**Background**

Builders of palletising and machine-tending cells want one arm that lifts full cartons and also reaches into machines, with people working close by. They fit it to their own pedestals and service it themselves. The product is a six-axis collaborative robot arm. Its control cabinet exists and is not part of this job.

**Goals**

- Carry 20 kg at 1,800 mm reach, measured from the shoulder axis to the last axis with the flange pointing down. The load's centre lies within 50 mm of the flange face.
- Turn ±360° at every joint, at 125°/s for base and shoulder, 150°/s for the elbow and 210°/s for the wrist.
- Repeat within ±0.1 mm.
- Hold its posture when power fails, and know its angles afterwards.
- Give the tool 24 V, 5 A in all, and signals.

**Constraints**

- Mass: 70 kg at most.
- Supply: 48 V DC, 40 A lasting and 60 A peak; 625 W in usual work.
- IP65, 0 to 50 °C, ISO 10218-1. No cables outside the arm.
- Pedestal: six M10 bolts on a 210 mm circle, and two 8 mm pins 190 mm apart on a line 10 mm off centre. The foot stays within a 270 mm circle.
- Tool side: boss, recess, pin and 50 mm screw circle to ISO 9409-1-50, but with the house pattern of six M6 threads, the nearest 30° from the pin. One eight-pole M8 and one four-pole connector.
- Volume: 600 a year, at a middle price.
- The maker has CNC machining, sheet-metal work, welding, painting, prototype printing and clean assembly. It buys from foundries, forges, extruders, plastics and rubber moulders, gear cutters, board assemblers, and makers of drives and bearings.

## Design

**What the load asks of each axis**

The shoulder is the hard case. Stretched out level, the payload alone asks 20 × 9.81 × 1.8 = 353 Nm. The arm's own weight brings J2 to an estimated 639 Nm. At the elbow the payload asks 20 × 9.81 × 0.9 = 177 Nm, and J3 carries an estimated 262 Nm in all. In the wrist, the load's centre can lie √(128² + 175²) = 217 mm from J4's axis. That is 43 Nm, and about 49 Nm with the wrist's own weight.

Accuracy is as demanding. One arcminute of play at the shoulder moves the tool by 0.5 mm, so ordinary planetary gears are out.

**One-sided joints, and where the forearm runs**

A fork at the elbow would keep both arms in one plane, but it needs a second bearing and a joint unlike the others. I use one-sided joints throughout: a T-shaped housing with the drive in its barrel and a neighbouring link on its output.

The upper arm runs 225 mm beside J1's axis, which leaves 225 − 91 − 91 = 43 mm between J1's barrel and the arm's thick end. The forearm comes back by 180.5 mm and the wrist goes out again by 128 mm. The tool therefore works 172.5 mm from J1's plane. With the forearm on the outer side it would be 277.5 mm.

The lengths are 900, 772 and 128 mm, together 1,800. The price is the folded posture: J5 then lies only 52.5 mm from the upper arm's centre plane, and the wrist meets the arm.

**Three joint sizes round hollow reducers**

Strain wave reducers with crossed roller bearings have no play to speak of and a hole for the cables. The motor torques below assume 75% efficiency.

| | J1, J2 | J3 | J4 to J6 |
|---|---|---|---|
| Reducer | size 40, 160:1 | size 32, 120:1 | size 20, 100:1 |
| Limit for cycle mean / peak | 586 / 841 Nm | 281 / 459 Nm | 60 / 107 Nm |
| Motor needed | 639 / (161 × 0.75) = 5.3 Nm | 262 / (121 × 0.75) = 2.9 Nm | 49 / (101 × 0.75) = 0.65 Nm |
| Motor rated | 5.8 Nm | 3.2 Nm | 0.8 Nm |

The output is taken from the circular spline, which adds one to each ratio.

J2's 639 Nm is under the reducer's peak but over its rating for the mean of a cycle. Size 45 would cure that, but its flange is 190 mm across, so the housing grows from Ø182 to Ø202. If J1 is to go on sharing J2's pieces, both grow: by the cube of the diameter, two joints of about 15 kg gain some 11 kg, and the arm passes 70 kg. So J2 alone must get size 45: that adds some 5.5 kg, and J2 then needs castings of its own and a new offset from J1. Until then the controller watches the mean torque.

**Holding still and knowing the angle**

A spring-applied brake behind each motor closes without power. At the output the brakes hold 6 × 161 = 966 Nm, 3.5 × 121 = 424 Nm and 1 × 101 = 101 Nm, more than each static load.

One encoder sits on the rotor. The other, of 20 bits, sits on a tube that brings the output's angle to the back of the joint. One step is 0.01 mm at full reach. The reader keeps its count of turns without power.

**Castings for the corners, tubes for the length**

The arm needs 3,600 T housings a year, which pays for steel dies. I choose gravity die casting in A356 with walls of 6, 5 and 4 mm. Each branch narrows towards its mouth, in the small housing from Ø89 to Ø69. A solid steel core could not be drawn out, so a sand core forms the room. The elbow bend is made the same way.

The long parts are drawn 6061 tube, Ø152 × 4 and Ø98 × 3.5. Stiffness sets their size. At J2's peak the upper tube sees 841,000 / 59,300 = 14 MPa in its bored end, while the forearm's tube there would bend 4.4 times as far. Carbon fibre would save about 1.2 kg of the upper tube's 3 kg, too little for a middle price.

Turned ends are bonded 50 mm deep, 40 mm at the wrist. The highest bond stress is at the elbow end of the forearm: 459,000 / (π × 46² × 50) = 1.4 MPa. Pins in keyways keep J2, J3 and J4 parallel.

**Screws that disappear**

Links join by a spigot in a rim, with 20 to 32 countersunk radial screws that clamp the rim so that friction carries the load. An axial flange joint would need ears outside the barrel, where they could catch a hand.

Rubber bands cover the fixed joints. At the turning joints, a slit acetal ring under a rubber ring covers the screws and the 1 mm gap. The covers are moulded in PC-ABS, with rounded edges and sunk screw heads.

**Four wires through the middle**

With the drives in the cabinet, 18 motor wires would have to pass J1. I put a drive board in each joint instead, so only two power wires, a bus cable and a stop cable go through. Side by side they measure about 14.5 mm in a 20 mm bore, and about 10 mm in the wrist's 12 mm bore. They twist inside the tubes.

Motor, gate and brake supplies are separate lines that the cabinet's stop relay opens. The logic line stays on.

**Water out, heat out**

Lip seals close the turning joints, O-rings the spigots, and a 3 mm foam gasket squeezed to 2 mm each cover. Each board lies on a thermal pad and an aluminium plate, whose spacers lead the heat into the motor carrier. The tool board passes its heat into the flange in the same way.

**Foot and flange**

The foot is Ø240, turned from 6061, with pockets for the bolt heads and a notch under the rim for the supply cable. The tool flange carries the given interface, both connectors on flats, and a light ring.

**Putting it together**

Each motor is built up as a cartridge. It goes into the housing from the output side, followed by the reducer, and one ring of screws holds both. Output, encoder, heat plate and board follow. The links are then joined with the harness at mid travel. Rings, bands and covers come last, so a drive board can be reached by taking off one cover.

**Check against the brief**

- 20 kg at 1,800 mm: met for passing moves; missed for holding without end, which J2 can do out to about 1,650 mm with size 40. At full stretch its peak leaves 202 Nm, so it speeds up at less than 202 / (20 × 1.8²) = 3.1 rad/s². With the wrist stretched out, J3 carries at least 262 + 20 × 9.81 × 0.089 = 279 of its 281 Nm: its load must be worked out from weighed parts, and its reducer enlarged if it goes over. J1's output bearing takes at least the same 639 Nm as a tilting moment, which is still to be checked against its maker's limit.
- ±360°: met as single-axis travel at J1, J4, J5 and J6; missed at J2, which must stop short of the foot and of any floor or pedestal in the arm's way, and at J3, which the controller stops at ±145° from the stretched arm, 35° short of full folding. Whichever way J4 to J6 are turned, the bare wrist stays within 216 mm of J5's centre, which is then √((772 × sin 35°)² + 52.5²) = 446 mm from the upper arm's axis. That leaves 446 − 216 − 91 = 139 mm, and a hand needs 100 mm. The controller must hold this as a safety-rated limit and brake early enough to stand still there; J3's stopping travel is to be measured. A tool or carton that reaches past the wrist needs a tighter limit of its own. The controller must also keep the other links apart. Pointing down, the upper arm passes the foot at 225 − 120 − 76 = 29 mm, too little for a hand, so J2 needs a safety-rated limit there too. Can your cells do with less than a full turn each way at J2 and J3?
- Speeds: to be tested. The motors' back-voltage reaches at most 45 V of 48; the drop in windings and wires must be worked out, and windings with fewer turns chosen if it passes 3 V. J2 lifting the full load at top speed draws 639 × 2.18 / (0.75 × 48) = 39 A, and the other lines take 1.6 A. With the motor's own losses that is over the 40 A lasting, so the controller may allow it only as a short peak.
- ±0.1 mm: to be tested.
- Posture held, angles kept: met by the brake torques and turn counters above.
- Tool supply: 24 V, 5 A by rating, less 0.06 A for the light, which the converter must add; heat to be tested. The eight-pole connector gives only 1 A of it, and has two inputs, two outputs and RS-485 for signals. The stop relay cuts the 24 V too, so a gripper must hold its load without power.
- Mass: met as drawn, about 60 kg. With the larger J2 it is an estimated 65.5 kg of the 70, to be checked once its castings are drawn.
- Supply limits: not yet kept. The controller plans 40 and 60 A for the motor bus alone, and must take off the 1.6 A of the logic, gate and brake lines. 625 W in usual work: missed by estimate, since the motor bus's usual 13 A makes 624 W and the other lines add up to 77 W; the controller must plan gentler moves, and the draw is to be measured.
- IP65, 0 to 50 °C, ISO 10218-1: to be tested. There are no torque sensors, so contact must be sensed through motor current.
- No outside cables: met; the harness runs inside from the base to the tool board.
- Pedestal: met; six 10.5 mm holes on the 210 mm circle, a hole and a slot for the pins, 190 mm apart and 10 mm off centre, and a foot 240 mm across, within 270.
- Tool side: met, with a 63 mm boss, a 31.5 mm recess, a 6 mm pin hole and six M6 threads on 50 mm, the nearest 30° from the pin. A tool with only the standard's four holes needs an adapter.
- Price: not costed.

What the worst screw must hold at peak torque sets the number in each rim. With 16 M3 screws in the wrist's rims it would be an estimated 370 N of the 400 N it can, so they have 24, which leaves 370 × 16 / 24 = 247 N. With 24 screws, J3's rims would come to 660 N of 750 N, and the large rims at J1 and J2 to 980 N of 1,200 N. Both have 32, which leaves 660 × 24 / 32 = 495 N and 980 × 24 / 32 = 735 N. The thinnest margin is at the elbow end of the forearm, where 20 screws leave 840 N of 1,200 N on the worst one. Friction carries all this, so the screws are tightened with a torque wrench.

The model that follows does not have J2's larger reducer yet, and its J2 and J3 turn the full ±360°, since their limits are set in the controller. The arm cannot be released before J2 has the larger reducer, because you asked for the full load at full reach, nor before the limits of J2 and J3 are set and their stopping travel measured, because people work beside the arm.

design.py (build123d, millimetres) builds the pieces and their assembly, and ends with product, the parts list, where each made piece names the folder of its shop programs. Its other words: bodies: what moves as one, the first standing still; joins: how the copies of a body hold; joints: a tree, each at 0 in the pose drawn; couples: gears, screws, belts and cables; cables: drawn only; order: each copy with the way it comes from, and how far; show: about six seconds of the product at work; stands: false if it is held, hung or bolted down; mounted: what a wall, door or bench holds; yearly: how many are made in a year; spec: the ratings, loads, sizes and flows of such a product; drives: what moves each axis; tools: tool points with their payload. Part 1 of 3:

FILE: design.py
"""Six-axis collaborative arm: 20 kg payload, 1800 mm reach, 60 kg."""

import math
from collections import defaultdict
from dataclasses import dataclass
from functools import cache
from types import SimpleNamespace

from build123d import *


# ---------------------------------------------------------------- the arm
SHOULDER_HEIGHT = 235
UPPER_ARM = 900
FOREARM = 772
SHOULDER_OFFSET = 225
ELBOW_OFFSET = 180.5
WRIST_OFFSET = 128
FLANGE_OFFSET = 125.2
PAYLOAD_KG = 20

SWING, UPPER_LEAN, FORE_LEAN, WRIST_PITCH, WRIST_YAW, FLANGE_ROLL = -90, 41.5, -46.5, 0, 0, 180

# ---------------------------------------------------------------- fits and small sizes
FIT = 0.04  # play of a slip fit, on the diameter
CLOSE = 0.02  # play of what centres the rotor, the wave generator and the encoders: H6/h6, gauged on the lathe
PILOT = 0.08  # play of the large pilots
BOND = 0.1  # play of a bonded seat
TUBE_BOND = 0.15  # the same in the bored end of a tube
PRESS = 0.012  # bearing journals, k5
TUBE_PRESS = 0.035  # the cable tube in its flange
STRETCH = 0.5
LEAD = 0.5  # lead-in chamfer
STOCK = 1.5  # machining stock on castings
PITCH = {3: 0.5, 4: 0.7, 5: 0.8, 6: 1, 12: 1, 20: 1.5}
CLEARANCE = {3: 3.4, 4: 4.5, 5: 5.5, 6: 6.6}
CAP_HEAD = {3: 5.5, 4: 7, 5: 8.5, 6: 10}
PAN_HEAD = {3: (5.6, 2.4), 4: (8, 3.1)}
SUNK_HEAD, SUNK_BELOW = 2.24, 0.3  # ISO 10642 head over thread diameter; how far it lies under the surface
STEP = 2  # depth of the seat of a band or ring
RIM_GAP = 1  # between a housing's mouth and the rim that turns before it
COLLAR_GAP = 0.3  # between a rim and the collar of a tube end
BAND_T, RING_T = 2.2, 1.5
SLIDE_T, SLIDE_PLAY, SLIDE_SLIT, SLIDE_GROOVE = 1.5, 0.2, 1, 0.5  # slit and groove
SEAM_ANGLE = 21
GASKET_T, GASKET_GAP, GASKET_W = 3, 2, 3.5  # self-adhesive closed-cell EPDM on the cover's rim, squeezed by a third, and by 15% where it is loosest
BEAD_OUT, BEAD_HIGH = 1, 2.7
COVER_DRAFT, CORE_DRAFT = 1.5, 0.6
BLEND_SUNK = 0.2  # the blends of a T run out this far under its skin
BEARING_W, TUBE_BEARING_W, SPRING_GAP, HUB_H = 7, 4, 1, 4
LID_PILOT, LID_RECESS = 2, 1.5  # the lid centres in the flexspline, the motor carrier in the lid
ENCODER_H, ENCODER_GAP, ENCODER_NOSE, READER_T = 5.5, 0.5, 1, 1.5
READER_SCREW = (3, 14)
BOARD_T, PLATE_T, HEAT_PLATE_T, PAD_T = 1.6, 1.5, 5, 0.5
GEAR_SCREWS, OUTPUT_SCREWS, BRAKE_SCREWS = 12, 16, 3
ROTOR_SEAL_W, WAVE_GAP = 4, 2.2  # the lip seal on the rotor's end; from the output flange to the wave generator
GEAR_CORD, GEAR_GROOVE = 1, (1.3, 0.75)  # the reducer's O-rings, and their grooves' width and depth
POST_ANGLES = (60, 120, 240, 300)
BRAKE_PLUG_ANGLE, ENCODER_PLUG_ANGLE = 90, 270
SIGNAL_PLUG, BUS_PLUG = (4, 8, 5), (4, 10.5, 7)  # thick, wide, high
FUSED_PLUG_X = 24  # the power board's outlet for the wrists
TORQUE_CONSTANT = 0.105  # of all motors, Nm for each ampere of phase amplitude; 45 V between phases at top speed at most


@dataclass(frozen=True)
class Coupling:
    """A spigot in a rim, with a dowel in its face, an O-ring behind its chamfer and radial screws under a band"""
    dia: float
    spigot: float
    play: float
    bore: float
    length: float
    screw: int
    screw_length: int
    count: int
    pin: int
    pin_length: int
    cord: float

    @property
    def seat(self): return self.dia - 2 * STEP
    @property
    def chamfer(self): return 1.4 * self.cord  # squeezes the O-ring by 18%
    @property
    def pin_at(self): return Pos((self.spigot + self.bore) / 4, 0, 0)


# The screws clamp the rim on the spigot, and friction carries the arm. At the drives' peak torque the worst screw has to hold 735 N (large), 495 (medium),
# 840 (forearm) and 247 (small); once it has closed the play, an M5 holds 1200 N, an M4 750 and an M3 400.
LARGE_RIM = Coupling(dia=182, spigot=160, play=PILOT, bore=136, length=14, screw=5, screw_length=20, count=32, pin=5, pin_length=12, cord=1.5)
MEDIUM_RIM = Coupling(dia=152, spigot=130, play=PILOT, bore=112, length=12, screw=4, screw_length=16, count=32, pin=4, pin_length=10, cord=1.5)
FORE_RIM = Coupling(dia=118, spigot=98, play=PILOT, bore=80, length=16, screw=5, screw_length=16, count=20, pin=4, pin_length=10, cord=1.5)
SMALL_RIM = Coupling(dia=98, spigot=82, play=0.06, bore=69, length=10, screw=3, screw_length=12, count=24, pin=3, pin_length=8, cord=1)
NECK = 10  # length of the shoulder behind a rim


@dataclass(frozen=True)
class Rear:
    """What stands behind the motor. The large and the medium joint share it"""
    name: str
    tube: tuple  # cable tube: outside, bore
    tube_bearing: tuple  # bore, outside
    shaft_bore: float
    wave_seat: float
    rotor_seal: float  # outside
    wave_clip: tuple  # DIN 471: groove diameter, thickness
    bearing: tuple  # both of the rotor's: bore, outside
    bearing_clip: tuple  # DIN 472: groove diameter, thickness
    magnet_seat: float
    brake_seat: float
    encoder_seat: float
    key: tuple  # width and height, length, depth in the shaft
    wall: float
    brake: tuple  # diameter, height, screw circle
    brake_watts: int
    screw: int
    brake_screw_length: int
    post_r: float
    posts: tuple  # under the heat plate and over the board: length, stud, across flats
    board_d: float
    bridge: float  # half width of the three-phase bridge on the board
    way: float  # hole in board and cable plate
    waist: float  # half width of the cable plate at its middle
    harness_plug: tuple  # thick, wide, high; its free half passes the cable tube, after the bus plug
    poles: tuple  # its two pins: distance from the middle, hole
    harness_amps: tuple  # lasting, peak
    power_wire: float
    motor_plug: tuple
    window_plug_x: float
    tube_plug_x: float
    phase_wire: float
    phase_pitch: float
    amps: int  # peak phase current

    @property
    def clip_land(self): return 3 * (self.bearing_clip[0] - self.bearing[1]) / 2  # DIN 472: three groove depths stand behind the groove
    @property
    def wire_pitch(self): return self.power_wire + 0.2
    @property
    def plug_row(self): return self.harness_plug[1] + 1 + BUS_PLUG[1]  # harness plug and bus plug stand in a row along y
    @property
    def harness_plug_y(self): return (self.plug_row - self.harness_plug[1]) / 2
    @property
    def bus_plug_y(self): return (BUS_PLUG[1] - self.plug_row) / 2


# The power wires are 6 and 2 mm2, fine strands in FEP.
POWER = Rear("Power", tube=(26, 20), tube_bearing=(25, 32), shaft_bore=27, wave_seat=35, rotor_seal=42, wave_clip=(33, 1.5), bearing=(40, 52), bearing_clip=(55, 2),
             magnet_seat=45, brake_seat=38, encoder_seat=36, key=(4, 12, 2.5), wall=8, brake=(86, 20, 76), brake_watts=11, screw=4, brake_screw_length=25,
             post_r=48, posts=((35, 8, 8), (12, 15, 7)), board_d=120, bridge=27, way=24, waist=18, harness_plug=(8, 16, 12), poles=(3.6, 3.6), harness_amps=(40, 60), power_wire=3.6,
             motor_plug=(8, 20, 12), window_plug_x=40, tube_plug_x=-25, phase_wire=3.4, phase_pitch=6, amps=70)
WRIST = Rear("Wrist", tube=(16, 12), tube_bearing=(15, 21), shaft_bore=17, wave_seat=24, rotor_seal=32, wave_clip=(22.9, 1.2), bearing=(25, 37), bearing_clip=(39, 1.5),
             magnet_seat=30, brake_seat=24, encoder_seat=22, key=(3, 8, 1.8), wall=6, brake=(54, 15, 47), brake_watts=6, screw=3, brake_screw_length=20,
             post_r=31, posts=((30, 6, 5.5), (10, 12, 5.5)), board_d=73, bridge=17, way=15, waist=11, harness_plug=(5.2, 10.2, 9), poles=(2.5, 2), harness_amps=(20, 40), power_wire=2.4,
             motor_plug=(5, 12, 9), window_plug_x=24, tube_plug_x=-16, phase_wire=1.8, phase_pitch=3.8, amps=15)


@dataclass(frozen=True)
class Size:
    """One size of joint. Its origin is where the branch's axis (+x) meets the joint's; the cover is at +z, the output at -z."""
    name: str
    rim: Coupling
    rear: Rear
    wall: float
    face: float  # from the origin to the output flange's face
    branch: float  # from the origin to the branch's shoulder
    seam: float  # height of the slanted seam on the axis
    blend: tuple  # radius at the crotch, at the sides
    ring: tuple  # the blue ring: from the output flange's face, width
    crown: tuple  # the cover's top: height on the axis, tilt
    near_edge: tuple  # the cover's round edge over the branch: width, height
    far_edge: tuple
    cover_wall: float
    cover_screw: int
    cover_circle: float
    cover_screws: tuple  # on each side: angle, height of the head's seat, length
    gear: int
    ratio: int
    spline: tuple  # circular spline: outside, thickness, screw circle
    cross_roller: tuple  # width, track diameter, outer screw circle
    brim: float
    gear_screw: int
    gear_screw_lengths: tuple  # outer ring, inner ring
    recess: float
    web: float
    seal: tuple  # outside, width
    flange_t: float
    shoulder_ring: float
    stator: tuple  # outside, bore, stack, end turns
    sleeve: float
    motor_nm: tuple
    brake: tuple  # its name, Nm
    torque: tuple
    speed: int
    grams: tuple  # flexspline, circular spline, wave generator, inner ring, outer ring, stator, magnet ring

    @property
    def radius(self): return self.rim.dia / 2
    @property
    def gear_d(self): return self.rim.dia - 2 * self.wall
    @property
    def pitch_d(self): return self.gear * 2.54
    @property
    def z_mouth(self): return -self.face + self.rim.length + RIM_GAP
    @property
    def z_spline(self): return -self.face + self.recess + self.web
    @property
    def z_roller(self): return self.z_spline + self.spline[1]
    @property
    def z_brim(self): return self.z_roller + self.cross_roller[0]
    @property
    def z_lid(self): return self.z_brim + self.brim
    @property
    def z_carrier(self): return self.z_lid + self.flange_t
    @property
    def z_shoulder(self): return self.z_carrier + self.flange_t
    @property
    def z_front(self): return self.z_carrier - LID_RECESS - self.rear.clip_land - self.rear.bearing_clip[1] - BEARING_W  # the locating bearing
    @property
    def z_seal(self): return self.z_spline - ROTOR_SEAL_W
    @property
    def z_wave(self): return self.z_spline + WAVE_GAP
    @property
    def z_stack(self): return self.z_carrier + 2 + self.stator[3]
    @property
    def z_floor(self): return self.z_stack + self.stator[2] + self.stator[3] + 2
    @property
    def z_back(self): return self.z_floor + self.rear.wall
    @property
    def z_motor_ring(self): return self.z_back + self.rear.brake[1] + ENCODER_GAP
    @property
    def z_output_ring(self): return self.z_motor_ring + ENCODER_H + READER_T + 2 * ENCODER_GAP
    @property
    def z_heat_plate(self): return self.z_back + self.rear.posts[0][0]
    @property
    def z_board(self): return self.z_heat_plate + HEAT_PLATE_T + PAD_T
    @property
    def z_plate(self): return self.z_board + BOARD_T + self.rear.posts[1][0]


LARGE = Size("Large", LARGE_RIM, POWER, wall=6, face=122, branch=SHOULDER_OFFSET - 122, seam=62.5, blend=(5, 30), ring=(2.5, 7),
             crown=(111.5, 3.5), near_edge=(12, 12), far_edge=(30, 40), cover_wall=2.5, cover_screw=4, cover_circle=81, cover_screws=((30, 105, 25), (90, 99, 50), (150, 89, 70)),
             gear=40, ratio=160, spline=(135, 18, 122), cross_roller=(30, 142, 158), brim=5, gear_screw=6, gear_screw_lengths=(60, 35), recess=11, web=8, seal=(174, 7),
             flange_t=5, shoulder_ring=17, stator=(130, 80, 42, 10), sleeve=138, motor_nm=(5.8, 12), brake=("Power", 6), torque=(586, 841), speed=125, grams=(430, 760, 760, 1050, 1620, 2570, 700))
MEDIUM = Size("Medium", MEDIUM_RIM, POWER, wall=5, face=96, branch=88, seam=50.5, blend=(3, 25), ring=(3, 6),
              crown=(88.5, 4), near_edge=(10, 8), far_edge=(22, 28), cover_wall=2.5, cover_screw=4, cover_circle=67, cover_screws=((30, 84, 25), (90, 78, 40), (150, 67, 50)),
              gear=32, ratio=120, spline=(110, 15, 100), cross_roller=(24, 117, 132), brim=4, gear_screw=5, gear_screw_lengths=(45, 30), recess=9.5, web=6.5, seal=(145, 6),
              flange_t=4, shoulder_ring=13, stator=(115, 74, 25, 7), sleeve=120, motor_nm=(3.2, 6), brake=("Elbow", 3.5), torque=(281, 459), speed=150, grams=(240, 450, 410, 570, 960, 1230, 490))
SMALL = Size("Small", SMALL_RIM, WRIST, wall=4, face=67, branch=WRIST_OFFSET - 67, seam=39.5, blend=(5, 17), ring=(2.5, 5.5),
             crown=(76.5, 3.5), near_edge=(8, 9), far_edge=(12, 15), cover_wall=2, cover_screw=3, cover_circle=41, cover_screws=((45, 69, 25), (135, 64, 45)),
             gear=20, ratio=100, spline=(70, 8.5, 62), cross_roller=(17, 74, 84), brim=3, gear_screw=3, gear_screw_lengths=(35, 20), recess=7.5, web=4.5, seal=(92, 4),
             flange_t=3, shoulder_ring=11, stator=(68, 40, 18, 6), sleeve=74, motor_nm=(0.8, 1.5), brake=("Wrist", 1), torque=(60, 107), speed=210, grams=(65, 110, 100, 160, 260, 330, 62))
GEAR_PIN, GEAR_PIN_DEPTH, OUTPUT_PIN_LENGTH, PIN_ROOM = 3, 7, 6, 1  # dowels that clock the drive, and the room at their ends
SPLINE_PIN_HOLE = 3.2  # the pilot alone centres the output flange; its dowel only clocks it, and has room in the circular spline
SET_SCREW = (3, 6)
BUSH_LIP, BUSH_WALL = 1, 1  # keeps the harness off the edge of the output flange

# ---------------------------------------------------------------- base
BASE_D, BASE_BOLT_CIRCLE, BASE_BOLT_HOLE, BASE_BOLTS = 240, 210, 10.5, 6
BASE_CONE = (22, 95, 30, 40)  # heights where the cone starts and ends, and its two blend radii
BASE_TURN = -9  # of the bolt pattern, against the arm
BASE_RING = (9, 12)  # the blue ring over the first seam: its height above the output flange's face, and its width
BASE_RING_RIB, SKIRT_PLAY, SKIRT_T = 4.5, 0.4, 1
BASE_FLOOR, BASE_POCKET_R, BASE_POCKET_AT, BASE_POCKET_FLANK = 25, 10.5, BASE_BOLT_CIRCLE / 2, 52  # takes a washer to ISO 7089
BASE_PIN, BASE_PIN_SPAN, BASE_PIN_OFF, BASE_PIN_DEPTH, BASE_SLOT = 8, 190, 10, 9, 13
BASE_BORE, BASE_LOBE_D, BASE_LOBE_DEPTH, BASE_LOBE_R, BASE_BOSS_R, BASE_PIN_BOSS = 164, 224, 20, 9, 17, (104, 3, 20)
BASE_NOTCH, BASE_NOTCH_WALL = 18, 104  # the supply cable leaves under the rim
BASE_SEAT, BASE_PLATE_D, BASE_PLATE_T, BASE_PLATE_CIRCLE, BASE_PLATE_SCREWS = 42, 162, 4, 151, 8  # the plate that shuts the arm
BASE_GASKET_T, BASE_GASKET_GAP = 1.5, 1.2
BASE_PLUG_THREAD, BASE_PLUG_STUD, BASE_PLUG_Y, BASE_PLUG_Z = 23, (20, 10), -35, 16
EARTH_AT = (45, 20)


@dataclass(frozen=True)
class TubeEnd:
    """A turned end, bonded into a tube. Lengths count from its spigot's face."""
    rim: Coupling
    tube: tuple  # outside, bored seat, bore as drawn
    band: float
    length: float  # to the tube's end face
    bond: float
    flare: tuple = ()  # where it starts and ends, and its two blend radii
    pin_angle: float = 0  # from the coupling's dowel to the pin that clocks it in the tube


UPPER_TUBE, FORE_TUBE = (152, 145, 144), (98, 92, 91)  # walls
SHOULDER_FLARE = TubeEnd(LARGE_RIM, UPPER_TUBE, band=39, length=81, bond=50, flare=(46, 66, 4, 42))
ELBOW_PLUG = TubeEnd(MEDIUM_RIM, UPPER_TUBE, band=26, length=26, bond=50)
ELBOW_FLARE = TubeEnd(FORE_RIM, FORE_TUBE, band=19, length=62, bond=50, flare=(27, 51, 12, 45))
WRIST_PLUG = TubeEnd(SMALL_RIM, FORE_TUBE, band=18, length=18, bond=40, pin_angle=180)
END_WALL = 4
TUBE_PIN, TUBE_PIN_AT, TUBE_PIN_PROUD, TUBE_KEYWAY = (4, 6), 5, 1.5, (8, 1.7)  # pins in two keyways in line set J2, J3 and J4 parallel

# ---------------------------------------------------------------- elbow bend
BEND_SHOULDER, BEND_THROAT, BEND_WALL = 94, 8.5, 5
UPPER_TUBE_LENGTH = UPPER_ARM - LARGE.branch - SHOULDER_FLARE.length - MEDIUM.branch - ELBOW_PLUG.length
FORE_TUBE_LENGTH = FOREARM - BEND_SHOULDER - ELBOW_FLARE.length - SMALL.branch - WRIST_PLUG.length

# ---------------------------------------------------------------- tool flange; its face is z = 0, the wrist at +z
TOOL_D, TOOL_BOSS, TOOL_RECESS, TOOL_CIRCLE, TOOL_PIN = 97, (63, 6.5), (31.5, 6.2), 50, (6, 6.2)
TOOL_THREAD, TOOL_THREAD_DEPTH, TOOL_THREADS = 6, 8, 6
TOOL_LENGTH = FLANGE_OFFSET - SMALL.face
TOOL_FLOOR, TOOL_BORE = 12.5, 78
TOOL_PLUG_Z, TOOL_FLAT, TOOL_FLAT_W, TOOL_PLUG_THREAD = 24, 43.5, 22, 12
LIGHT_Z, LIGHT_W, TRIM_W = 39.2, 9, 9.6
STRIP_W, STRIP_T, STRIP_GROOVE = 5, 1.2, (6, 1.5)  # LED strip, and its groove's width and depth
TOOL_BOARD_D, TOOL_POST, TOOL_INLET = 67, (22, 6, 5.5), (-12, 12)
TOOL_HEAT_PLATE_T, TOOL_POST_SEAT, TOOL_SCREW = 4, (7, 1), (3, 10)
TOOL_POST_R, TOOL_IO_X, TOOL_LIGHT_Y, TOOL_PLUG = 25, 18, 24, (5, 14, 5)

ON_END = (Align.CENTER, Align.CENTER, Align.MIN)
HANGING = (Align.CENTER, Align.CENTER, Align.MAX)
TO_X = Rot(0, 90, 0)  # lays z along x


# ================================================================ features that many pieces use
def turn(angle): return Rot(0, 0, angle)
def up(z): return Pos(0, 0, z)
def tan(angle): return math.tan(math.radians(angle))
def cos(angle): return math.cos(math.radians(angle))
def sin(angle): return math.sin(math.radians(angle))


def circle_of(diameter, count, z, start=0, down=False):
    """Places on a screw circle; their z points out of the work."""
    return [turn(start + 360 * i / count) * Pos(diameter / 2, 0, z) * Rot(180 * down, 0, 0) for i in range(count)]


def radial(c, radius):
    """Places of a coupling's radial screws."""
    return [turn(360 * (i + 0.5) / c.count) * Pos(radius, 0, c.length / 2) * TO_X for i in range(c.count)]


def section(points):
    """Half the section of a round piece, from (diameter, z); a third number chamfers that corner, a negative one rounds it."""
    with BuildSketch() as sketch:
        with BuildLine():
            Polyline(*[(p[0] / 2, p[1]) for p in points], close=True)
        make_face()
        for d, z, size in [p for p in points if len(p) == 3]:
            corner = sketch.vertices().sort_by_distance((d / 2, z, 0))[0]
            chamfer(corner, size) if size > 0 else fillet(corner, -size)
    return Plane.XZ * sketch.sketch


def turned(points):
    with BuildPart() as piece:
        revolve(section(points), Axis.Z)
    return piece.part


def ring(outside, bore, z0, z1):
    return [(bore, z0), (outside, z0), (outside, z1), (bore, z1)]


def holes(places, d, depth, kind="plain", through=False, past=1):
    """A group of like holes: plain, tap, ream, or sink for a countersunk screw of that size. past: how far the drill goes beyond the reamer."""
    return SimpleNamespace(places=places, d=d, depth=depth, kind=kind, through=through, past=past)


def pilot(h):
    """Diameter and depth of the drill that goes first."""
    if h.kind == "tap":
        return h.d - PITCH[h.d], h.depth + 2 * PITCH[h.d]
    if h.kind == "ream":
        return h.d - 0.2, h.depth + h.past
    return (CLEARANCE[h.d] if h.kind == "sink" else h.d), h.depth


def sink_d(screw): return SUNK_HEAD * screw + 2 * SUNK_BELOW


def drill(*groups):
    """Cuts groups of holes in the piece that is being built."""
    for h in groups:
        d, depth = pilot(h)
        if h.kind == "sink":
            mouth = [(d, (d - sink_d(h.d)) / 2), (sink_d(h.d) + 0.4, 0.2), (0, 0.2)]
        else:
            mouth = [(d, -h.depth)] * (depth > h.depth) + [(h.d, -h.depth)] * (d < h.d) + [(h.d, 0.1), (0, 0.1)]
        cutter = turned([(0, -depth), (d, -depth), *mouth])
        add([place * cutter for place in h.places], mode=Mode.SUBTRACT)


def rim_holes(c, at=Location()):
    return [holes([at * p for p in radial(c, c.seat / 2)], c.screw, (c.seat - c.spigot) / 2 + 1, "sink", through=True),
            holes([at * c.pin_at], c.pin, c.pin_length / 2 + 0.5, "ream", past=0)]


def spigot_holes(c, at=Location(), past=0):
    return [holes([at * p for p in radial(c, c.spigot / 2)], c.screw, (c.spigot - c.bore) / 2 + 0.5, "tap", through=True),
            holes([at * c.pin_at * Rot(180, 0, 0)], c.pin, c.pin_length / 2, "ream", past=past)]


def rim_outline(c, z=0):
    """From the outer edge of a rim's end in to its shoulder's bore."""
    return [(c.seat, z + c.length, LEAD), (c.spigot, z + c.length, LEAD), (c.spigot, z), (c.bore, z)]


def cast_rim(c):
    """The stub that a rim is machined from."""
    return turned([(0, -1), (c.dia - 1, -1), (c.dia - 1, c.length + STOCK), (0, c.length + STOCK)])


def rim_core(c, room):
    """The core behind and through a cast rim."""
    slope = (room - c.bore) / 2
    return [(room, -NECK - slope), (c.bore, -NECK), (c.bore, STOCK), (c.spigot - 2 * STOCK, STOCK), (c.spigot - 2 * STOCK, c.length + STOCK), (0, c.length + STOCK)]


def rim_cut(c):
    """What machining takes from a cast rim."""
    return turned([(c.dia + 2, 0), (c.seat, 0), *rim_outline(c)[:3], (0, 0), (0, c.length + 3), (c.dia + 2, c.length + 3)])


# ================================================================ T housing
def branch_at(j): return Pos(j.branch, 0, 0) * TO_X
def seam_plane(j, above=0): return Plane(up(j.seam) * Rot(0, -SEAM_ANGLE, 0)).offset(above)


def cover_screws(j):
    """Each cover screw: its angle, the height of its head's seat and of the boss under it, its length."""
    return [(side * angle, seat, seat - length + 2 * j.cover_screw, length) for angle, seat, length in j.cover_screws for side in (1, -1)]


def boss_places(j): return [turn(angle) * Pos(j.cover_circle, 0, top) for angle, _, top, _ in cover_screws(j)]
def spot_face_d(j): return 2 * j.cover_screw + 4
def gear_screw_places(j, z, down=True): return circle_of(j.cross_roller[2], GEAR_SCREWS, z, 180 / GEAR_SCREWS, down)
def gear_pin_place(j, z, down=True): return circle_of(j.cross_roller[2], 1, z, 180, down)


def blend(j, side):
    """The fillet between barrel and branch: tight at the crotch, wide at the sides."""
    crotch, flank = j.blend
    with BuildPart() as piece:
        for angle in range(-88, 89, 8):
            corner = (j.radius - BLEND_SUNK) * cos(angle)
            r = (crotch + (flank - crotch) * sin(angle) ** 2) * (0.8 if abs(angle) > 80 else 1)
            root = corner - min(2, corner / 2)
            with BuildSketch(Plane.XZ.offset((j.radius - BLEND_SUNK) * sin(angle))):
                with BuildLine():
                    RadiusArc((corner + r, side * corner), (corner, side * (corner + r)), side * r)
                    Polyline((corner, side * (corner + r)), (root, side * root), (corner + r, side * corner))
                make_face()
        loft()
    return piece.part


@cache
def housing_skin(j):
    """The outside of the casting, with stock on its three ends."""
    with BuildPart() as piece:
        with Locations(up(j.z_mouth - STOCK) * turn(180)):
            Cylinder(j.radius, 3 * j.radius, align=ON_END)
        with Locations(TO_X):
            Cylinder(j.radius, j.branch, align=ON_END)
        add(blend(j, 1))
        add(blend(j, -1))
        add(branch_at(j) * cast_rim(j.rim))
        split(bisect_by=seam_plane(j, STOCK), keep=Keep.BOTTOM)
    return piece.part


@cache
def housing_core(j):
    """The room in the casting. It leaves a ring for the reducer's screws and a boss for each cover screw"""
    front, room = j.gear_d - 2 * STOCK, j.gear_d - 1
    ring_end = j.z_shoulder + j.shoulder_ring
    seat_ring = [(front, j.z_lid), (j.rim.dia - 2, j.z_lid), (j.rim.dia - 2, ring_end), (j.sleeve + 2, ring_end, -2), (j.sleeve + 2, j.z_shoulder - STOCK), (front, j.z_shoulder - STOCK)]
    boss = spot_face_d(j) - 3
    with BuildPart() as piece:
        revolve(section([(0, j.z_mouth - STOCK), (front, j.z_mouth - STOCK), (front, j.z_shoulder), (j.gear_d, j.z_shoulder), (j.gear_d, 2 * j.radius), (0, 2 * j.radius)]).rotate(Axis.Z, 180), Axis.Z)
        add(branch_at(j) * turned([(0, -j.branch), (room, -j.branch), *rim_core(j.rim, room)]))
        add(turned(seat_ring), mode=Mode.SUBTRACT)
        for place in boss_places(j):
            with BuildSketch(Plane(place).offset(STOCK)):
                SlotCenterPoint((boss / 2, 0), (0, 0), boss)
            extrude(amount=-(STOCK + 4 * j.cover_screw), mode=Mode.SUBTRACT)
        split(bisect_by=seam_plane(j, STOCK), keep=Keep.BOTTOM)
    return piece.part


def housing_bore(j):
    """The seats of lip seal, reducer and motor carrier, from the mouth inward."""
    z_seal = j.z_mouth + LEAD + j.seal[1]
    return [(j.seal[0], j.z_mouth, LEAD), (j.seal[0], z_seal), (j.gear_d, z_seal, LEAD), (j.gear_d, j.z_shoulder)]


def housing_holes(j):
    return [*rim_holes(j.rim, branch_at(j)),
            holes(gear_screw_places(j, j.z_shoulder), j.gear_screw, j.shoulder_ring, "tap", through=True),
            holes(gear_pin_place(j, j.z_shoulder), GEAR_PIN, GEAR_PIN_DEPTH + PIN_ROOM, "ream", past=0),
            holes(boss_places(j), j.cover_screw, 2.5 * j.cover_screw, "tap")]


def housing(j):
    with BuildPart() as piece:
        add(housing_skin(j))
        add(housing_core(j), mode=Mode.SUBTRACT)
        mouth = [(0, j.z_mouth - 3), (j.rim.dia + 2, j.z_mouth - 3), (j.rim.dia + 2, j.z_mouth), *housing_bore(j), (0, j.z_shoulder)]
        revolve(section(mouth).rotate(Axis.Z, 180), Axis.Z, mode=Mode.SUBTRACT)
        add(branch_at(j) * rim_cut(j.rim), mode=Mode.SUBTRACT)
        split(bisect_by=seam_plane(j), keep=Keep.BOTTOM)
        with Locations(*boss_places(j)):
            Cylinder(spot_face_d(j) / 2, j.radius / 2, align=ON_END, mode=Mode.SUBTRACT)
        drill(*housing_holes(j))
    return piece.part


def make_large_housing(): return housing(LARGE)
def make_medium_housing(): return housing(MEDIUM)
def make_small_housing(): return housing(SMALL)


# ================================================================ cover and gasket
def slanted(near, far):
    """The section through two points (x, z) that is a circle when seen along z."""
    dx, dz = near[0] - far[0], near[1] - far[1]
    with BuildSketch(Plane(((near[0] + far[0]) / 2, 0, (near[1] + far[1]) / 2), (dx, 0, dz), (-dz, 0, dx))) as sketch:
        Ellipse(math.hypot(dx, dz) / 2, dx / 2)
    return sketch.sketch


def cover_rim_z(j, x): return j.seam + GASKET_GAP / cos(SEAM_ANGLE) + x * tan(SEAM_ANGLE)


@cache
def cover_body(j, inset=0):
    """The cover as a solid; with an inset, the room in it."""
    def edge(side, angle):
        wide, high = j.near_edge if side > 0 else j.far_edge
        z = j.crown[0] + side * (j.radius - wide) * tan(j.crown[1]) - high
        x = j.radius - wide - (z - cover_rim_z(j, side * j.radius)) * tan(COVER_DRAFT)
        return side * (x + (wide - inset) * cos(angle)), z + (high - inset) * sin(angle)

    def level(out, above):
        r = j.radius + out
        return slanted((r, cover_rim_z(j, r) + above), (-r, cover_rim_z(j, -r) + above))

    shoulder = [slanted(edge(1, angle), edge(-1, angle)) for angle in range(6, 91, 12)]
    foot = [level(-inset, -1)] if inset else [level(BEAD_OUT, 0), level(BEAD_OUT - 0.03, BEAD_HIGH / 2), level(-0.05, BEAD_HIGH)]
    with BuildPart() as piece:
        loft([*foot, shoulder[0]], ruled=True)
        loft(shoulder)
    return piece.part


def scallop(j, angle, z, grow=0):
    """The notch for a screw's head, open to the side."""
    wide = PAN_HEAD[j.cover_screw][0] + 1 + 2 * grow
    with BuildPart() as piece:
        with BuildSketch(Plane(turn(angle) * Pos(j.cover_circle, 0, z))):
            SlotCenterPoint((10, 0), (0, 0), wide)
        extrude(amount=30, taper=-COVER_DRAFT)
    return piece.part


def column_d(j): return 2 * j.cover_screw + 0.2


@cache
def cover_room(j):
    """The hollow of the cover, less a cup at each screw and a rib at the longer ones"""
    with BuildPart() as piece:
        add(cover_body(j, j.cover_wall))
        for angle, seat, _, _ in cover_screws(j):
            add(scallop(j, angle, seat - j.cover_wall, j.cover_wall - 0.4), mode=Mode.SUBTRACT)
            z_rib = cover_rim_z(j, j.radius * cos(angle)) + 3
            if seat - z_rib > 12:
                with BuildSketch(Plane(turn(angle) * Pos(j.cover_circle + 8, 0, z_rib))):
                    Rectangle(16, 1.2)
                extrude(amount=seat - z_rib - 1, taper=-CORE_DRAFT, mode=Mode.SUBTRACT)
    return piece.part


def cover_columns(j, hollow=False):
    """The columns that stand on the housing's bosses, or the holes through them."""
    out = []
    for place, (_, seat, top, _) in zip(boss_places(j), cover_screws(j)):
        high = seat - top - (not hollow)
        taper = high * tan(CORE_DRAFT)
        ends = (CLEARANCE[j.cover_screw] / 2 + taper, CLEARANCE[j.cover_screw] / 2) if hollow else (column_d(j) / 2, column_d(j) / 2 + taper)
        out.append(place * Solid.make_cone(*ends, high))
    return out


@cache
def cover_outside(j):
    with BuildPart() as piece:
        add(cover_body(j))
        add([scallop(j, angle, seat) for angle, seat, _, _ in cover_screws(j)], mode=Mode.SUBTRACT)
    return piece.part


def cover(j):
    with BuildPart() as piece:
        add(cover_outside(j))
        add(cover_room(j), mode=Mode.SUBTRACT)
        add(cover_columns(j))
        add(cover_columns(j, hollow=True), mode=Mode.SUBTRACT)
    return piece.part


def make_large_cover(): return cover(LARGE)
def make_medium_cover(): return cover(MEDIUM)
def make_small_cover(): return cover(SMALL)


def gasket_outline(j):
    outer = j.radius + BEAD_OUT / 2
    with BuildSketch() as sketch:
        Ellipse(outer / cos(SEAM_ANGLE), outer)
        Ellipse((outer - GASKET_W) / cos(SEAM_ANGLE), outer - GASKET_W, mode=Mode.SUBTRACT)
    return sketch.sketch


def gasket(j):
    with BuildPart() as piece:
        extrude(gasket_outline(j), amount=GASKET_T)
    return piece.part


def make_large_gasket(): return gasket(LARGE)
def make_medium_gasket(): return gasket(MEDIUM)
def make_small_gasket(): return gasket(SMALL)


# ================================================================ the made pieces of a drive
def output_screw_places(j, z): return circle_of(j.spline[2], OUTPUT_SCREWS, z, 180 / OUTPUT_SCREWS, down=True)
def output_pin_place(j, z, down=False): return circle_of(j.spline[2], 1, z, 180, down)
def hub_d(j): return j.rear.rotor_seal + 6
def z_tube(j): return -j.face + BUSH_LIP + BUSH_WALL


def output_flange_outline(j):
    c, tube, skirt = j.rim, j.rear.tube, j.z_mouth + j.seal[1] + 2
    return [(tube[1] + 2 * BUSH_WALL, -j.face, 0.3), (c.spigot - c.play, -j.face, c.chamfer), (c.spigot - c.play, skirt, 1), (j.spline[0], skirt, LEAD), (j.spline[0], j.z_spline),
            (j.rear.rotor_seal, j.z_spline, LEAD), (j.rear.rotor_seal, j.z_seal), (tube[0], j.z_seal, 0.3), (tube[0], -j.face + BUSH_LIP), (tube[1] + 2 * BUSH_WALL, -j.face + BUSH_LIP)]


def output_flange_holes(j):
    return [*spigot_holes(j.rim, up(-j.face), past=1),
            holes(output_screw_places(j, -j.face + j.recess), CLEARANCE[j.gear_screw], j.web, through=True),
            holes(output_pin_place(j, -j.face + j.recess, down=True), GEAR_PIN, j.web, "ream", through=True)]


def output_flange(j):
    with BuildPart() as piece:
        revolve(section(output_flange_outline(j)), Axis.Z)
        revolve(section(ring(j.rim.bore, hub_d(j), -j.face, -j.face + j.recess)), Axis.Z, mode=Mode.SUBTRACT)
        drill(*output_flange_holes(j))
    return piece.part


def make_large_output_flange(): return output_flange(LARGE)
def make_medium_output_flange(): return output_flange(MEDIUM)
def make_small_output_flange(): return output_flange(SMALL)


def cable_tube_outline(j):
    """It guards the harness from the rotor, and brings the output's angle back to the encoder, beside which it has a bearing."""
    (outside, bore), end = j.rear.tube, j.z_heat_plate + TUBE_BEARING_W
    seat, journal = outside + TUBE_PRESS, j.rear.tube_bearing[0] + PRESS
    return [(bore, z_tube(j)), (seat, z_tube(j), 0.3), (seat, j.z_seal), (outside, j.z_seal + 1), (outside, j.z_output_ring), (journal, j.z_output_ring), (journal, end, 0.3), (bore, end, 0.3)]


def make_large_cable_tube(): return turned(cable_tube_outline(LARGE))
def make_medium_cable_tube(): return turned(cable_tube_outline(MEDIUM))
def make_small_cable_tube(): return turned(cable_tube_outline(SMALL))


def brim_bore(j): return j.cross_roller[1] + 2
def lid_groove(j): return j.rear.bearing_clip[0], j.z_front + BEARING_W, j.z_front + BEARING_W + j.rear.bearing_clip[1]


def reducer_lid_outline(j):
    """Its bearing lies between a shoulder and a circlip, and takes the wave generator's thrust both ways."""
    seat, hub, pilot_d = j.rear.bearing[1], j.rear.bearing_clip[0] + 4, brim_bore(j) - CLOSE
    z_end, z_pilot, z_recess = j.z_front - 1.5, j.z_lid - LID_PILOT, j.z_carrier - LID_RECESS
    return [(seat - 5, z_end), (hub, z_end, LEAD), (hub, z_pilot), (pilot_d, z_pilot, 0.3), (pilot_d, j.z_lid), (j.gear_d - 0.5, j.z_lid, LEAD), (j.gear_d - 0.5, j.z_carrier, LEAD),
            (j.sleeve, j.z_carrier), (j.sleeve, z_recess), (seat, z_recess, LEAD), (seat, j.z_front), (seat - 5, j.z_front)]


def flange_holes(j, z):
    return [holes(gear_screw_places(j, z, down=False), CLEARANCE[j.gear_screw], j.flange_t, through=True),
            holes(gear_pin_place(j, z, down=False), GEAR_PIN, j.flange_t, "ream", through=True)]


def reducer_lid(j):
    with BuildPart() as piece:
        revolve(section(reducer_lid_outline(j)), Axis.Z)
        groove, start, end = lid_groove(j)
        revolve(section(ring(groove, 0, start, end)), Axis.Z, mode=Mode.SUBTRACT)
        drill(*flange_holes(j, j.z_carrier))
    return piece.part


def make_large_reducer_lid(): return reducer_lid(LARGE)
def make_medium_reducer_lid(): return reducer_lid(MEDIUM)
def make_small_reducer_lid(): return reducer_lid(SMALL)


def post_places(r, z): return [turn(angle) * Pos(r.post_r, 0, z) for angle in POST_ANGLES]
def brake_screw_places(r, z): return circle_of(r.brake[2], BRAKE_SCREWS, z)
def phase_places(r, z): return [Pos(-r.post_r, i * r.phase_pitch, z) for i in (-1, 0, 1)]
def reader_screw_places(r, z): return circle_of(r.brake[2], BRAKE_SCREWS, z, 30)
def brake_pilot(r): return r.bearing[1] + 4
def lead_slot(r): return r.motor_plug[1] + 3, r.motor_plug[0], r.wall + 0.3  # the motor's plug passes it: length, width, depth


def motor_carrier_outline(j):
    seat, z_seat = j.rear.bearing[1], j.z_floor + BEARING_W + SPRING_GAP
    stator, stack_end, hub = j.stator[0] + BOND, j.z_stack + j.stator[2], brake_pilot(j.rear) - FIT
    nose, z_nose = j.sleeve - CLOSE, j.z_carrier - LID_RECESS + 0.1
    return [(stator, z_nose, LEAD), (nose, z_nose, 0.3), (nose, j.z_carrier), (j.gear_d - PILOT, j.z_carrier, LEAD), (j.gear_d - PILOT, j.z_shoulder, LEAD), (j.sleeve, j.z_shoulder),
            (j.sleeve, j.z_back, 1), (hub, j.z_back), (hub, j.z_back + HUB_H, LEAD), (seat - 5, j.z_back + HUB_H), (seat - 5, z_seat), (seat, z_seat), (seat, j.z_floor, LEAD),
            (stator - 1.5, j.z_floor), (stator - 1.5, stack_end), (stator, stack_end)]


def motor_carrier_threads(j): return holes(post_places(j.rear, j.z_back) + brake_screw_places(j.rear, j.z_back), j.rear.screw, j.rear.wall, "tap", through=True)


def motor_carrier(j):
    length, width, depth = lead_slot(j.rear)
    with BuildPart() as piece:
        revolve(section(motor_carrier_outline(j)), Axis.Z)
        with BuildSketch(Pos(-j.rear.post_r, 0, j.z_back)):
            SlotOverall(length, width, rotation=90)
        extrude(amount=-depth, mode=Mode.SUBTRACT)
        drill(*flange_holes(j, j.z_shoulder), motor_carrier_threads(j))
    return piece.part


def make_large_motor_carrier(): return motor_carrier(LARGE)
def make_medium_motor_carrier(): return motor_carrier(MEDIUM)
def make_small_motor_carrier(): return motor_carrier(SMALL)


def key_heights(j): return j.z_wave + 2 + j.rear.key[1] / 2, j.z_back + (HUB_H + j.rear.brake[1]) / 2
def shaft_groove(j): return j.rear.wave_clip[0], j.z_wave - j.rear.wave_clip[1], j.z_wave
def key_places(j): return [Pos(d / 2 - j.rear.key[2], 0, z) * TO_X for d, z in zip((j.rear.wave_seat, j.rear.brake_seat), key_heights(j))]


def rotor_shaft_outline(j):
    """Bearing and wave generator stand between a shoulder and a circlip; a lip seal runs on the end before them."""
    r = j.rear
    wave, journal, shoulder, magnets, collar = r.wave_seat - CLOSE, r.bearing[0] + PRESS, r.bearing[0] + 3, r.magnet_seat - BOND, r.magnet_seat + 4
    start, end, z_magnets, z_rear = j.z_seal + 0.5, j.z_motor_ring + ENCODER_H, j.z_stack + j.stator[2] + 1, j.z_floor + BEARING_W
    return [(r.shaft_bore, start), (wave, start, LEAD), (wave, j.z_front + 0.2), (journal, j.z_front + 0.2, 0.2), (journal, j.z_front + BEARING_W),
            (shoulder, j.z_front + BEARING_W), (shoulder, j.z_stack - 3), (collar, j.z_stack - 3), (collar, j.z_stack), (magnets, j.z_stack), (magnets, z_magnets, LEAD),
            (shoulder, z_magnets), (shoulder, j.z_floor), (journal, j.z_floor), (journal, z_rear), (r.brake_seat - FIT, z_rear + 1), (r.brake_seat - FIT, j.z_motor_ring),
            (r.encoder_seat + PRESS, j.z_motor_ring), (r.encoder_seat + PRESS, end, LEAD), (r.shaft_bore, end)]


def rotor_shaft(j):
    width, length, depth = j.rear.key
    with BuildPart() as piece:
        revolve(section(rotor_shaft_outline(j)), Axis.Z)
        revolve(section(ring(j.rear.bearing[0], *shaft_groove(j))), Axis.Z, mode=Mode.SUBTRACT)
        with BuildSketch(*key_places(j)):
            SlotOverall(length, width)  # for a key to DIN 6885 A
        extrude(amount=depth + 1, mode=Mode.SUBTRACT)
    return piece.part


def make_large_rotor_shaft(): return rotor_shaft(LARGE)
def make_medium_rotor_shaft(): return rotor_shaft(MEDIUM)
def make_small_rotor_shaft(): return rotor_shaft(SMALL)


def signal_plug_r(r): return r.board_d / 2 - 5
def post_hole(r): return {3: 3.2, 4: 4.3}[r.screw]
def pole_places(r, at): return [at * Pos(0, r.harness_plug_y + side * r.poles[0]) for side in (1, -1)]


def plug_rows(r):
    """The harness plugs of a drive board: their size and their place."""
    return [(r, Pos(r.tube_plug_x, 0)), (r, Pos(r.window_plug_x, 0) * turn(180))] + [(WRIST, Pos(FUSED_PLUG_X, 0))] * (r is POWER)


def drive_board(r):
    with BuildPart() as piece:
        with BuildSketch():
            Circle(r.board_d / 2)
            Circle(r.way / 2, mode=Mode.SUBTRACT)
            with Locations(*post_places(r, 0)):
                Circle(post_hole(r) / 2, mode=Mode.SUBTRACT)
            for kind, row in plug_rows(r):
                with Locations(*pole_places(kind, row)):
                    Circle(kind.poles[1] / 2, mode=Mode.SUBTRACT)
            with Locations(*phase_places(r, 0)):
                Circle(r.phase_pitch / 4, mode=Mode.SUBTRACT)
        extrude(amount=BOARD_T)
    return piece.part


def make_power_board(): return drive_board(POWER)
def make_wrist_board(): return drive_board(WRIST)


def cable_plate_outline(r):
    """A waisted band over the board, which leaves both harness plugs free."""
    ear = 1.5 * r.screw
    x, y = r.post_r * cos(POST_ANGLES[0]) + ear, r.post_r * sin(POST_ANGLES[0]) + ear
    straight = r.plug_row / 2 + 1
    side = [(x, -y), (x, 2 * ear - y), (r.waist, -straight), (r.waist, straight), (x, y - 2 * ear), (x, y)]
    with BuildSketch() as sketch:
        Polygon(*side, *[(-px, -py) for px, py in side], align=None)
        fillet(sketch.vertices(), ear)
        Circle(r.way / 2, mode=Mode.SUBTRACT)
        with Locations(*post_places(r, 0)):
            Circle(CLEARANCE[r.screw] / 2, mode=Mode.SUBTRACT)
    return sketch.sketch


def cable_plate(r):
    with BuildPart() as piece:
        extrude(cable_plate_outline(r), amount=PLATE_T)
    return piece.part


def make_power_cable_plate(): return cable_plate(POWER)
def make_wrist_cable_plate(): return cable_plate(WRIST)


def heat_plate_outline(r):
    """It lies under the bridge and clears the plugs and their pins."""
    ear = 1.5 * r.screw
    x, y = r.post_r * cos(POST_ANGLES[0]) + ear, r.post_r * sin(POST_ANGLES[0]) + ear
    half = [(r.tube_bearing[1] / 2 + 4, r.plug_row / 2 + 1), (x, y - 2 * ear), (x, y), (-x, y), (r.motor_plug[0] / 2 + 0.5 - r.post_r, r.bridge)]
    with BuildSketch() as sketch:
        Polygon(*half, *[(px, -py) for px, py in half[::-1]], align=None)
        fillet(sketch.vertices(), ear)
        with Locations(*[turn(angle) * Pos(signal_plug_r(r) + 1.5, 0) for angle in (BRAKE_PLUG_ANGLE, ENCODER_PLUG_ANGLE)]):
            Circle(SIGNAL_PLUG[1] - 1.5, mode=Mode.SUBTRACT)
        with Locations((r.tube_plug_x, 0)):
            SlotOverall(r.plug_row + 2, r.poles[1] + 3, rotation=90, mode=Mode.SUBTRACT)
        Circle(r.tube_bearing[1] / 2, mode=Mode.SUBTRACT)
    return sketch.sketch


def heat_plate_holes(r, z): return holes(post_places(r, z), CLEARANCE[r.screw], z, through=True)


def heat_plate(r, thickness=HEAT_PLATE_T):
    """It leads the bridge's heat through four aluminium spacers into the motor carrier, and holds the cable tube's bearing."""
    with BuildPart() as piece:
        extrude(heat_plate_outline(r), amount=thickness)
        drill(heat_plate_holes(r, thickness))
    return piece.part


def make_power_heat_plate(): return heat_plate(POWER)
def make_wrist_heat_plate(): return heat_plate(WRIST)
# The pads are filled silicone on glass cloth, 3.5 W/mK, which bears the spacers' clamping
def make_power_thermal_pad(): return heat_plate(POWER, PAD_T)
def make_wrist_thermal_pad(): return heat_plate(WRIST, PAD_T)


# ================================================================ rings and bands
def slide_ring_width(j): return j.rim.length + RIM_GAP - 2 * SLIDE_PLAY
def groove_d(j): return j.rim.seat + 2 * (SLIDE_T - SLIDE_GROOVE)


def groove_span(blue):
    """The groove for a blue ring (height above the output flange's face, width), from the slide ring's lower edge."""
    start = blue[0] - SLIDE_PLAY - 0.1
    return start, start + blue[1] + 0.2


def slide_ring(j, blue):
    """A slit ring that is sprung over the joining screws and closes the gap before the mouth."""
    with BuildPart() as piece:
        revolve(section(ring(j.rim.seat + 2 * SLIDE_T, j.rim.seat, 0, slide_ring_width(j))), Axis.Z)
        revolve(section(ring(j.rim.dia, groove_d(j), *groove_span(blue))), Axis.Z, mode=Mode.SUBTRACT)
        Box(j.rim.dia, SLIDE_SLIT, j.rim.dia, align=(Align.MIN, Align.CENTER, Align.CENTER), mode=Mode.SUBTRACT)
    return piece.part


def make_base_slide_ring(): return slide_ring(LARGE, (BASE_RING[0], BASE_RING_RIB))
def make_large_slide_ring(): return slide_ring(LARGE, LARGE.ring)
def make_medium_slide_ring(): return slide_ring(MEDIUM, MEDIUM.ring)
def make_small_slide_ring(): return slide_ring(SMALL, SMALL.ring)


def rubber_ring(seat, thick, width): return turned(ring(seat + 2 * thick, seat - STRETCH, 0, width))
def seam_ring(j): return rubber_ring(groove_d(j), RING_T, j.ring[1])
def band(e): return rubber_ring(e.rim.seat, BAND_T, e.band)


def make_base_ring():
    """Its rib lies in the slide ring's groove; its skirt stands over the seam, clear of the housing."""
    rib, skirt = groove_d(LARGE) - STRETCH, LARGE_RIM.dia + SKIRT_PLAY
    outside = skirt + 2 * SKIRT_T
    return turned([(rib, 0), (outside, 0), (outside, BASE_RING[1]), (skirt, BASE_RING[1]), (skirt, BASE_RING_RIB), (rib, BASE_RING_RIB)])

def make_large_ring(): return seam_ring(LARGE)
def make_medium_ring(): return seam_ring(MEDIUM)
def make_small_ring(): return seam_ring(SMALL)
def make_shoulder_band(): return band(SHOULDER_FLARE)
def make_upper_band(): return band(ELBOW_PLUG)
def make_elbow_band(): return band(ELBOW_FLARE)
def make_wrist_band(): return band(WRIST_PLUG)


# ================================================================ tubes and their ends
def tube_end_outline(e):
    c, (outside, bore, _) = e.rim, e.tube
    collar, end, inner = c.length + COLLAR_GAP, e.length + e.bond, bore - 2 * END_WALL
    points = [(c.bore, 0, LEAD), (c.spigot - c.play, 0, c.chamfer), (c.spigot - c.play, collar), (c.seat, collar, LEAD)]
    hollow = [(inner, collar + 4 + (inner - c.bore) / 2), (c.bore, collar + 4)]
    if e.flare:
        start, stop, convex, concave = e.flare
        points += [(c.seat, e.band), (c.dia, e.band), (c.dia, start, -convex), (outside, stop, -concave), (outside, e.length)]
        wide = c.seat - 3 * END_WALL
        if wide - inner > 25:
            hollow = [(inner, stop + 4), (wide, start - 2), (wide, collar + 4 + (wide - c.bore) / 2), (c.bore, collar + 4)]
    else:
        points += [(c.seat, e.length)]
    return [*points, (bore - TUBE_BOND, e.length), (bore - TUBE_BOND, end, 1), (inner, end, LEAD), *hollow]


def tube_pin_place(e, out=-TUBE_BOND / 2): return turn(e.pin_angle) * Pos(e.tube[1] / 2 + out, 0, e.length + TUBE_PIN_AT) * TO_X
def tube_end_holes(e): return [*spigot_holes(e.rim), holes([tube_pin_place(e)], TUBE_PIN[0], END_WALL + 1, "ream", through=True)]


def tube_end(e):
    with BuildPart() as piece:
        revolve(section(tube_end_outline(e)), Axis.Z)
        drill(*tube_end_holes(e))
    return piece.part


def make_shoulder_flare(): return tube_end(SHOULDER_FLARE)
def make_elbow_plug(): return tube_end(ELBOW_PLUG)
def make_elbow_flare(): return tube_end(ELBOW_FLARE)
def make_wrist_plug(): return tube_end(WRIST_PLUG)


def tube_outline(first, second, length):
    """Both ends are bored for their spigots."""
    outside, seat, bore = first.tube
    return [(seat, 0, LEAD), (outside, 0), (outside, length), (seat, length, LEAD), (seat, length - second.bond - 2), (bore, length - second.bond - 3), (bore, first.bond + 3), (seat, first.bond + 2)]


def keyway_starts(length): return 0, length - TUBE_KEYWAY[0]


def arm_tube(first, second, length):
    with BuildPart() as piece:
        revolve(section(tube_outline(first, second, length)), Axis.Z)
        with Locations(*[up(z) for z in keyway_starts(length)]):
            Box(first.tube[1] / 2 + TUBE_KEYWAY[1], TUBE_PIN[0] + FIT, TUBE_KEYWAY[0], align=(Align.MIN, Align.CENTER, Align.MIN), mode=Mode.SUBTRACT)
    return piece.part


def make_upper_tube(): return arm_tube(SHOULDER_FLARE, ELBOW_PLUG, UPPER_TUBE_LENGTH)
def make_forearm_tube(): return arm_tube(ELBOW_FLARE, WRIST_PLUG, FORE_TUBE_LENGTH)


# ================================================================ elbow bend; J3 is its z axis, the forearm runs along +x
BEND_INLET = up(-MEDIUM.face)
BEND_OUTLET = Pos(BEND_SHOULDER, 0, -ELBOW_OFFSET) * TO_X
BEND_X, BEND_Z = MEDIUM.radius + BEND_THROAT, -ELBOW_OFFSET + FORE_RIM.dia / 2 + BEND_THROAT  # the throat's centre


def bend_body(inset=0):
    """Circles that fan out round the throat; the back is a quarter ellipse."""
    with BuildPart() as piece:
        for angle in range(0, 91, 15):
            back = 1 / math.hypot(cos(angle) / (BEND_THROAT + MEDIUM_RIM.dia), sin(angle) / (BEND_THROAT + FORE_RIM.dia))
            with BuildSketch(Plane(Pos(BEND_X, 0, BEND_Z) * Rot(0, -angle, 0) * Pos(-(back + BEND_THROAT) / 2, 0, 0))):
                Circle((back - BEND_THROAT) / 2 - inset)
        loft()
    return piece.part


@cache
def bend_skin():
    with BuildPart() as piece:
        add(bend_body())
        add(turned(ring(MEDIUM_RIM.dia, 0, BEND_Z, -MEDIUM.face)))
        add(BEND_OUTLET * turned(ring(FORE_RIM.dia, 0, BEND_X - BEND_SHOULDER, 0)))
        add([BEND_INLET * cast_rim(MEDIUM_RIM), BEND_OUTLET * cast_rim(FORE_RIM)])
    return piece.part


@cache
def bend_core():
    with BuildPart() as piece:
        add(bend_body(BEND_WALL))
        for at, c, start in ((BEND_INLET, MEDIUM_RIM, BEND_Z + MEDIUM.face), (BEND_OUTLET, FORE_RIM, BEND_X - BEND_SHOULDER)):
            room = c.dia - 2 * BEND_WALL
            add(at * turned([(0, start), (room, start), (c.bore, max(start + 1, -NECK)), *rim_core(c, room)[2:]]))
    return piece.part


def elbow_bend_holes(): return rim_holes(MEDIUM_RIM, BEND_INLET) + rim_holes(FORE_RIM, BEND_OUTLET)


def make_elbow_bend():
    with BuildPart() as piece:
        add(bend_skin())
        add(bend_core(), mode=Mode.SUBTRACT)
        add([BEND_INLET * rim_cut(MEDIUM_RIM), BEND_OUTLET * rim_cut(FORE_RIM)], mode=Mode.SUBTRACT)
        drill(*elbow_bend_holes())
    return piece.part


# ================================================================ base
BASE_TOP = SHOULDER_HEIGHT - LARGE.face
BASE_PLATE_Z = BASE_SEAT - BASE_GASKET_GAP - BASE_PLATE_T
BASE_PLUG_AT = Pos(0, BASE_PLUG_Y, BASE_PLATE_Z)
EARTH_PLACE = Pos(*EARTH_AT, BASE_PLATE_Z + BASE_PLATE_T)


def base_outline():
    c, (start, stop, convex, concave) = LARGE_RIM, BASE_CONE
    return [(BASE_BORE, 0), (BASE_D, 0, LEAD), (BASE_D, start, -convex), (c.dia, stop, -concave), (c.dia, BASE_TOP), (c.seat, BASE_TOP), *rim_outline(c, BASE_TOP),
            (c.bore, BASE_SEAT, LEAD), (BASE_BORE, BASE_SEAT)]


def base_plate_screw_places(z): return circle_of(BASE_PLATE_CIRCLE, BASE_PLATE_SCREWS, z, 180 / BASE_PLATE_SCREWS, down=True)


def base_pocket():
    """The V round a bolt's head, along +x."""
    x, y = BASE_POCKET_AT - BASE_POCKET_R * sin(BASE_POCKET_FLANK), BASE_POCKET_R * cos(BASE_POCKET_FLANK)
    out = BASE_D / 2 + 15
    wide = y + (out - x) * tan(BASE_POCKET_FLANK)
    with BuildSketch() as sketch:
        with BuildLine():
            RadiusArc((x, -y), (x, y), BASE_POCKET_R)
            Polyline((x, y), (out, wide), (out, -wide), (x, -y))
        make_face()
    return sketch.sketch


def base_hollow():
    """The underside: six lobes between the bosses of bolts and pins, and a flat wall at the cable's notch."""
    x, y, r = BASE_PIN_BOSS
    with BuildSketch() as sketch:
        Circle(BASE_LOBE_D / 2)
        split(bisect_by=Plane.XZ.offset(-BASE_NOTCH_WALL), keep=Keep.TOP)
        with Locations(*[p for i, p in enumerate(circle_of(BASE_BOLT_CIRCLE, BASE_BOLTS, 0)) if i % 3]):
            Circle(BASE_BOSS_R, mode=Mode.SUBTRACT)
        with Locations((x, y), (-x, y)):
            Circle(r, mode=Mode.SUBTRACT)
        offset(amount=-BASE_LOBE_R)
        offset(amount=BASE_LOBE_R)
    return sketch.sketch


def base_holes():
    return [holes(circle_of(BASE_BOLT_CIRCLE, BASE_BOLTS, 0, down=True), BASE_BOLT_HOLE, BASE_FLOOR, through=True),
            holes([Pos(-BASE_PIN_SPAN / 2, BASE_PIN_OFF, 0) * Rot(180, 0, 0)], BASE_PIN, BASE_PIN_DEPTH, "ream"),
            holes(base_plate_screw_places(BASE_SEAT), 4, 10, "tap"),
            *rim_holes(LARGE_RIM, up(BASE_TOP))]


def make_base():
    with BuildPart() as piece:
        revolve(section(base_outline()), Axis.Z)
        extrude([at * base_pocket().face() for at in circle_of(0, BASE_BOLTS, BASE_FLOOR)], amount=BASE_TOP, dir=(0, 0, 1), mode=Mode.SUBTRACT)
        extrude(base_hollow(), amount=BASE_LOBE_DEPTH, dir=(0, 0, 1), mode=Mode.SUBTRACT)
        with BuildSketch(Pos(BASE_PIN_SPAN / 2, BASE_PIN_OFF, 0)):
            SlotOverall(BASE_SLOT, BASE_PIN)
        extrude(amount=BASE_PIN_DEPTH, mode=Mode.SUBTRACT)
        Box(BASE_NOTCH, BASE_D, BASE_NOTCH, align=(Align.CENTER, Align.MIN, Align.MIN), mode=Mode.SUBTRACT)
        drill(*base_holes())
    return piece.part


def base_plate_outline():
    with BuildSketch() as sketch:
        Circle(BASE_PLATE_D / 2)
        with Locations(*circle_of(BASE_PLATE_CIRCLE, BASE_PLATE_SCREWS, 0, 180 / BASE_PLATE_SCREWS), EARTH_AT):
            Circle(CLEARANCE[4] / 2, mode=Mode.SUBTRACT)
        with Locations((0, BASE_PLUG_Y)):
            Circle(BASE_PLUG_STUD[0] / 2 + 0.2, mode=Mode.SUBTRACT)
    return sketch.sketch


def make_base_plate():
    with BuildPart() as piece:
        extrude(base_plate_outline(), amount=BASE_PLATE_T)
    return piece.part


def make_base_gasket():
    with BuildPart() as piece:
        with BuildSketch():
            Circle(BASE_PLATE_D / 2)
            Circle(LARGE_RIM.bore / 2 + 1, mode=Mode.SUBTRACT)
            with PolarLocations(BASE_PLATE_CIRCLE / 2, BASE_PLATE_SCREWS, 180 / BASE_PLATE_SCREWS):
                Circle(CLEARANCE[4] / 2, mode=Mode.SUBTRACT)
        extrude(amount=BASE_GASKET_T)
    return piece.part


# ================================================================ tool flange
TOOL_PLUG_PLACES = [turn(angle) * Pos(TOOL_FLAT, 0, TOOL_PLUG_Z) * TO_X for angle in (0, 180)]  # eight pins, four pins
STRIP_Z = LIGHT_Z + LIGHT_W / 2
TOOL_HEAT_PLATE_Z = TOOL_FLOOR + TOOL_POST[0] - TOOL_POST_SEAT[1]
TOOL_BOARD_Z = TOOL_HEAT_PLATE_Z + TOOL_HEAT_PLATE_T + PAD_T
TOOL_INLET_AT = Pos(*TOOL_INLET, 0) * turn(-90)


def tool_post_places(z): return [turn(angle) * Pos(TOOL_POST_R, 0, z) for angle in POST_ANGLES]
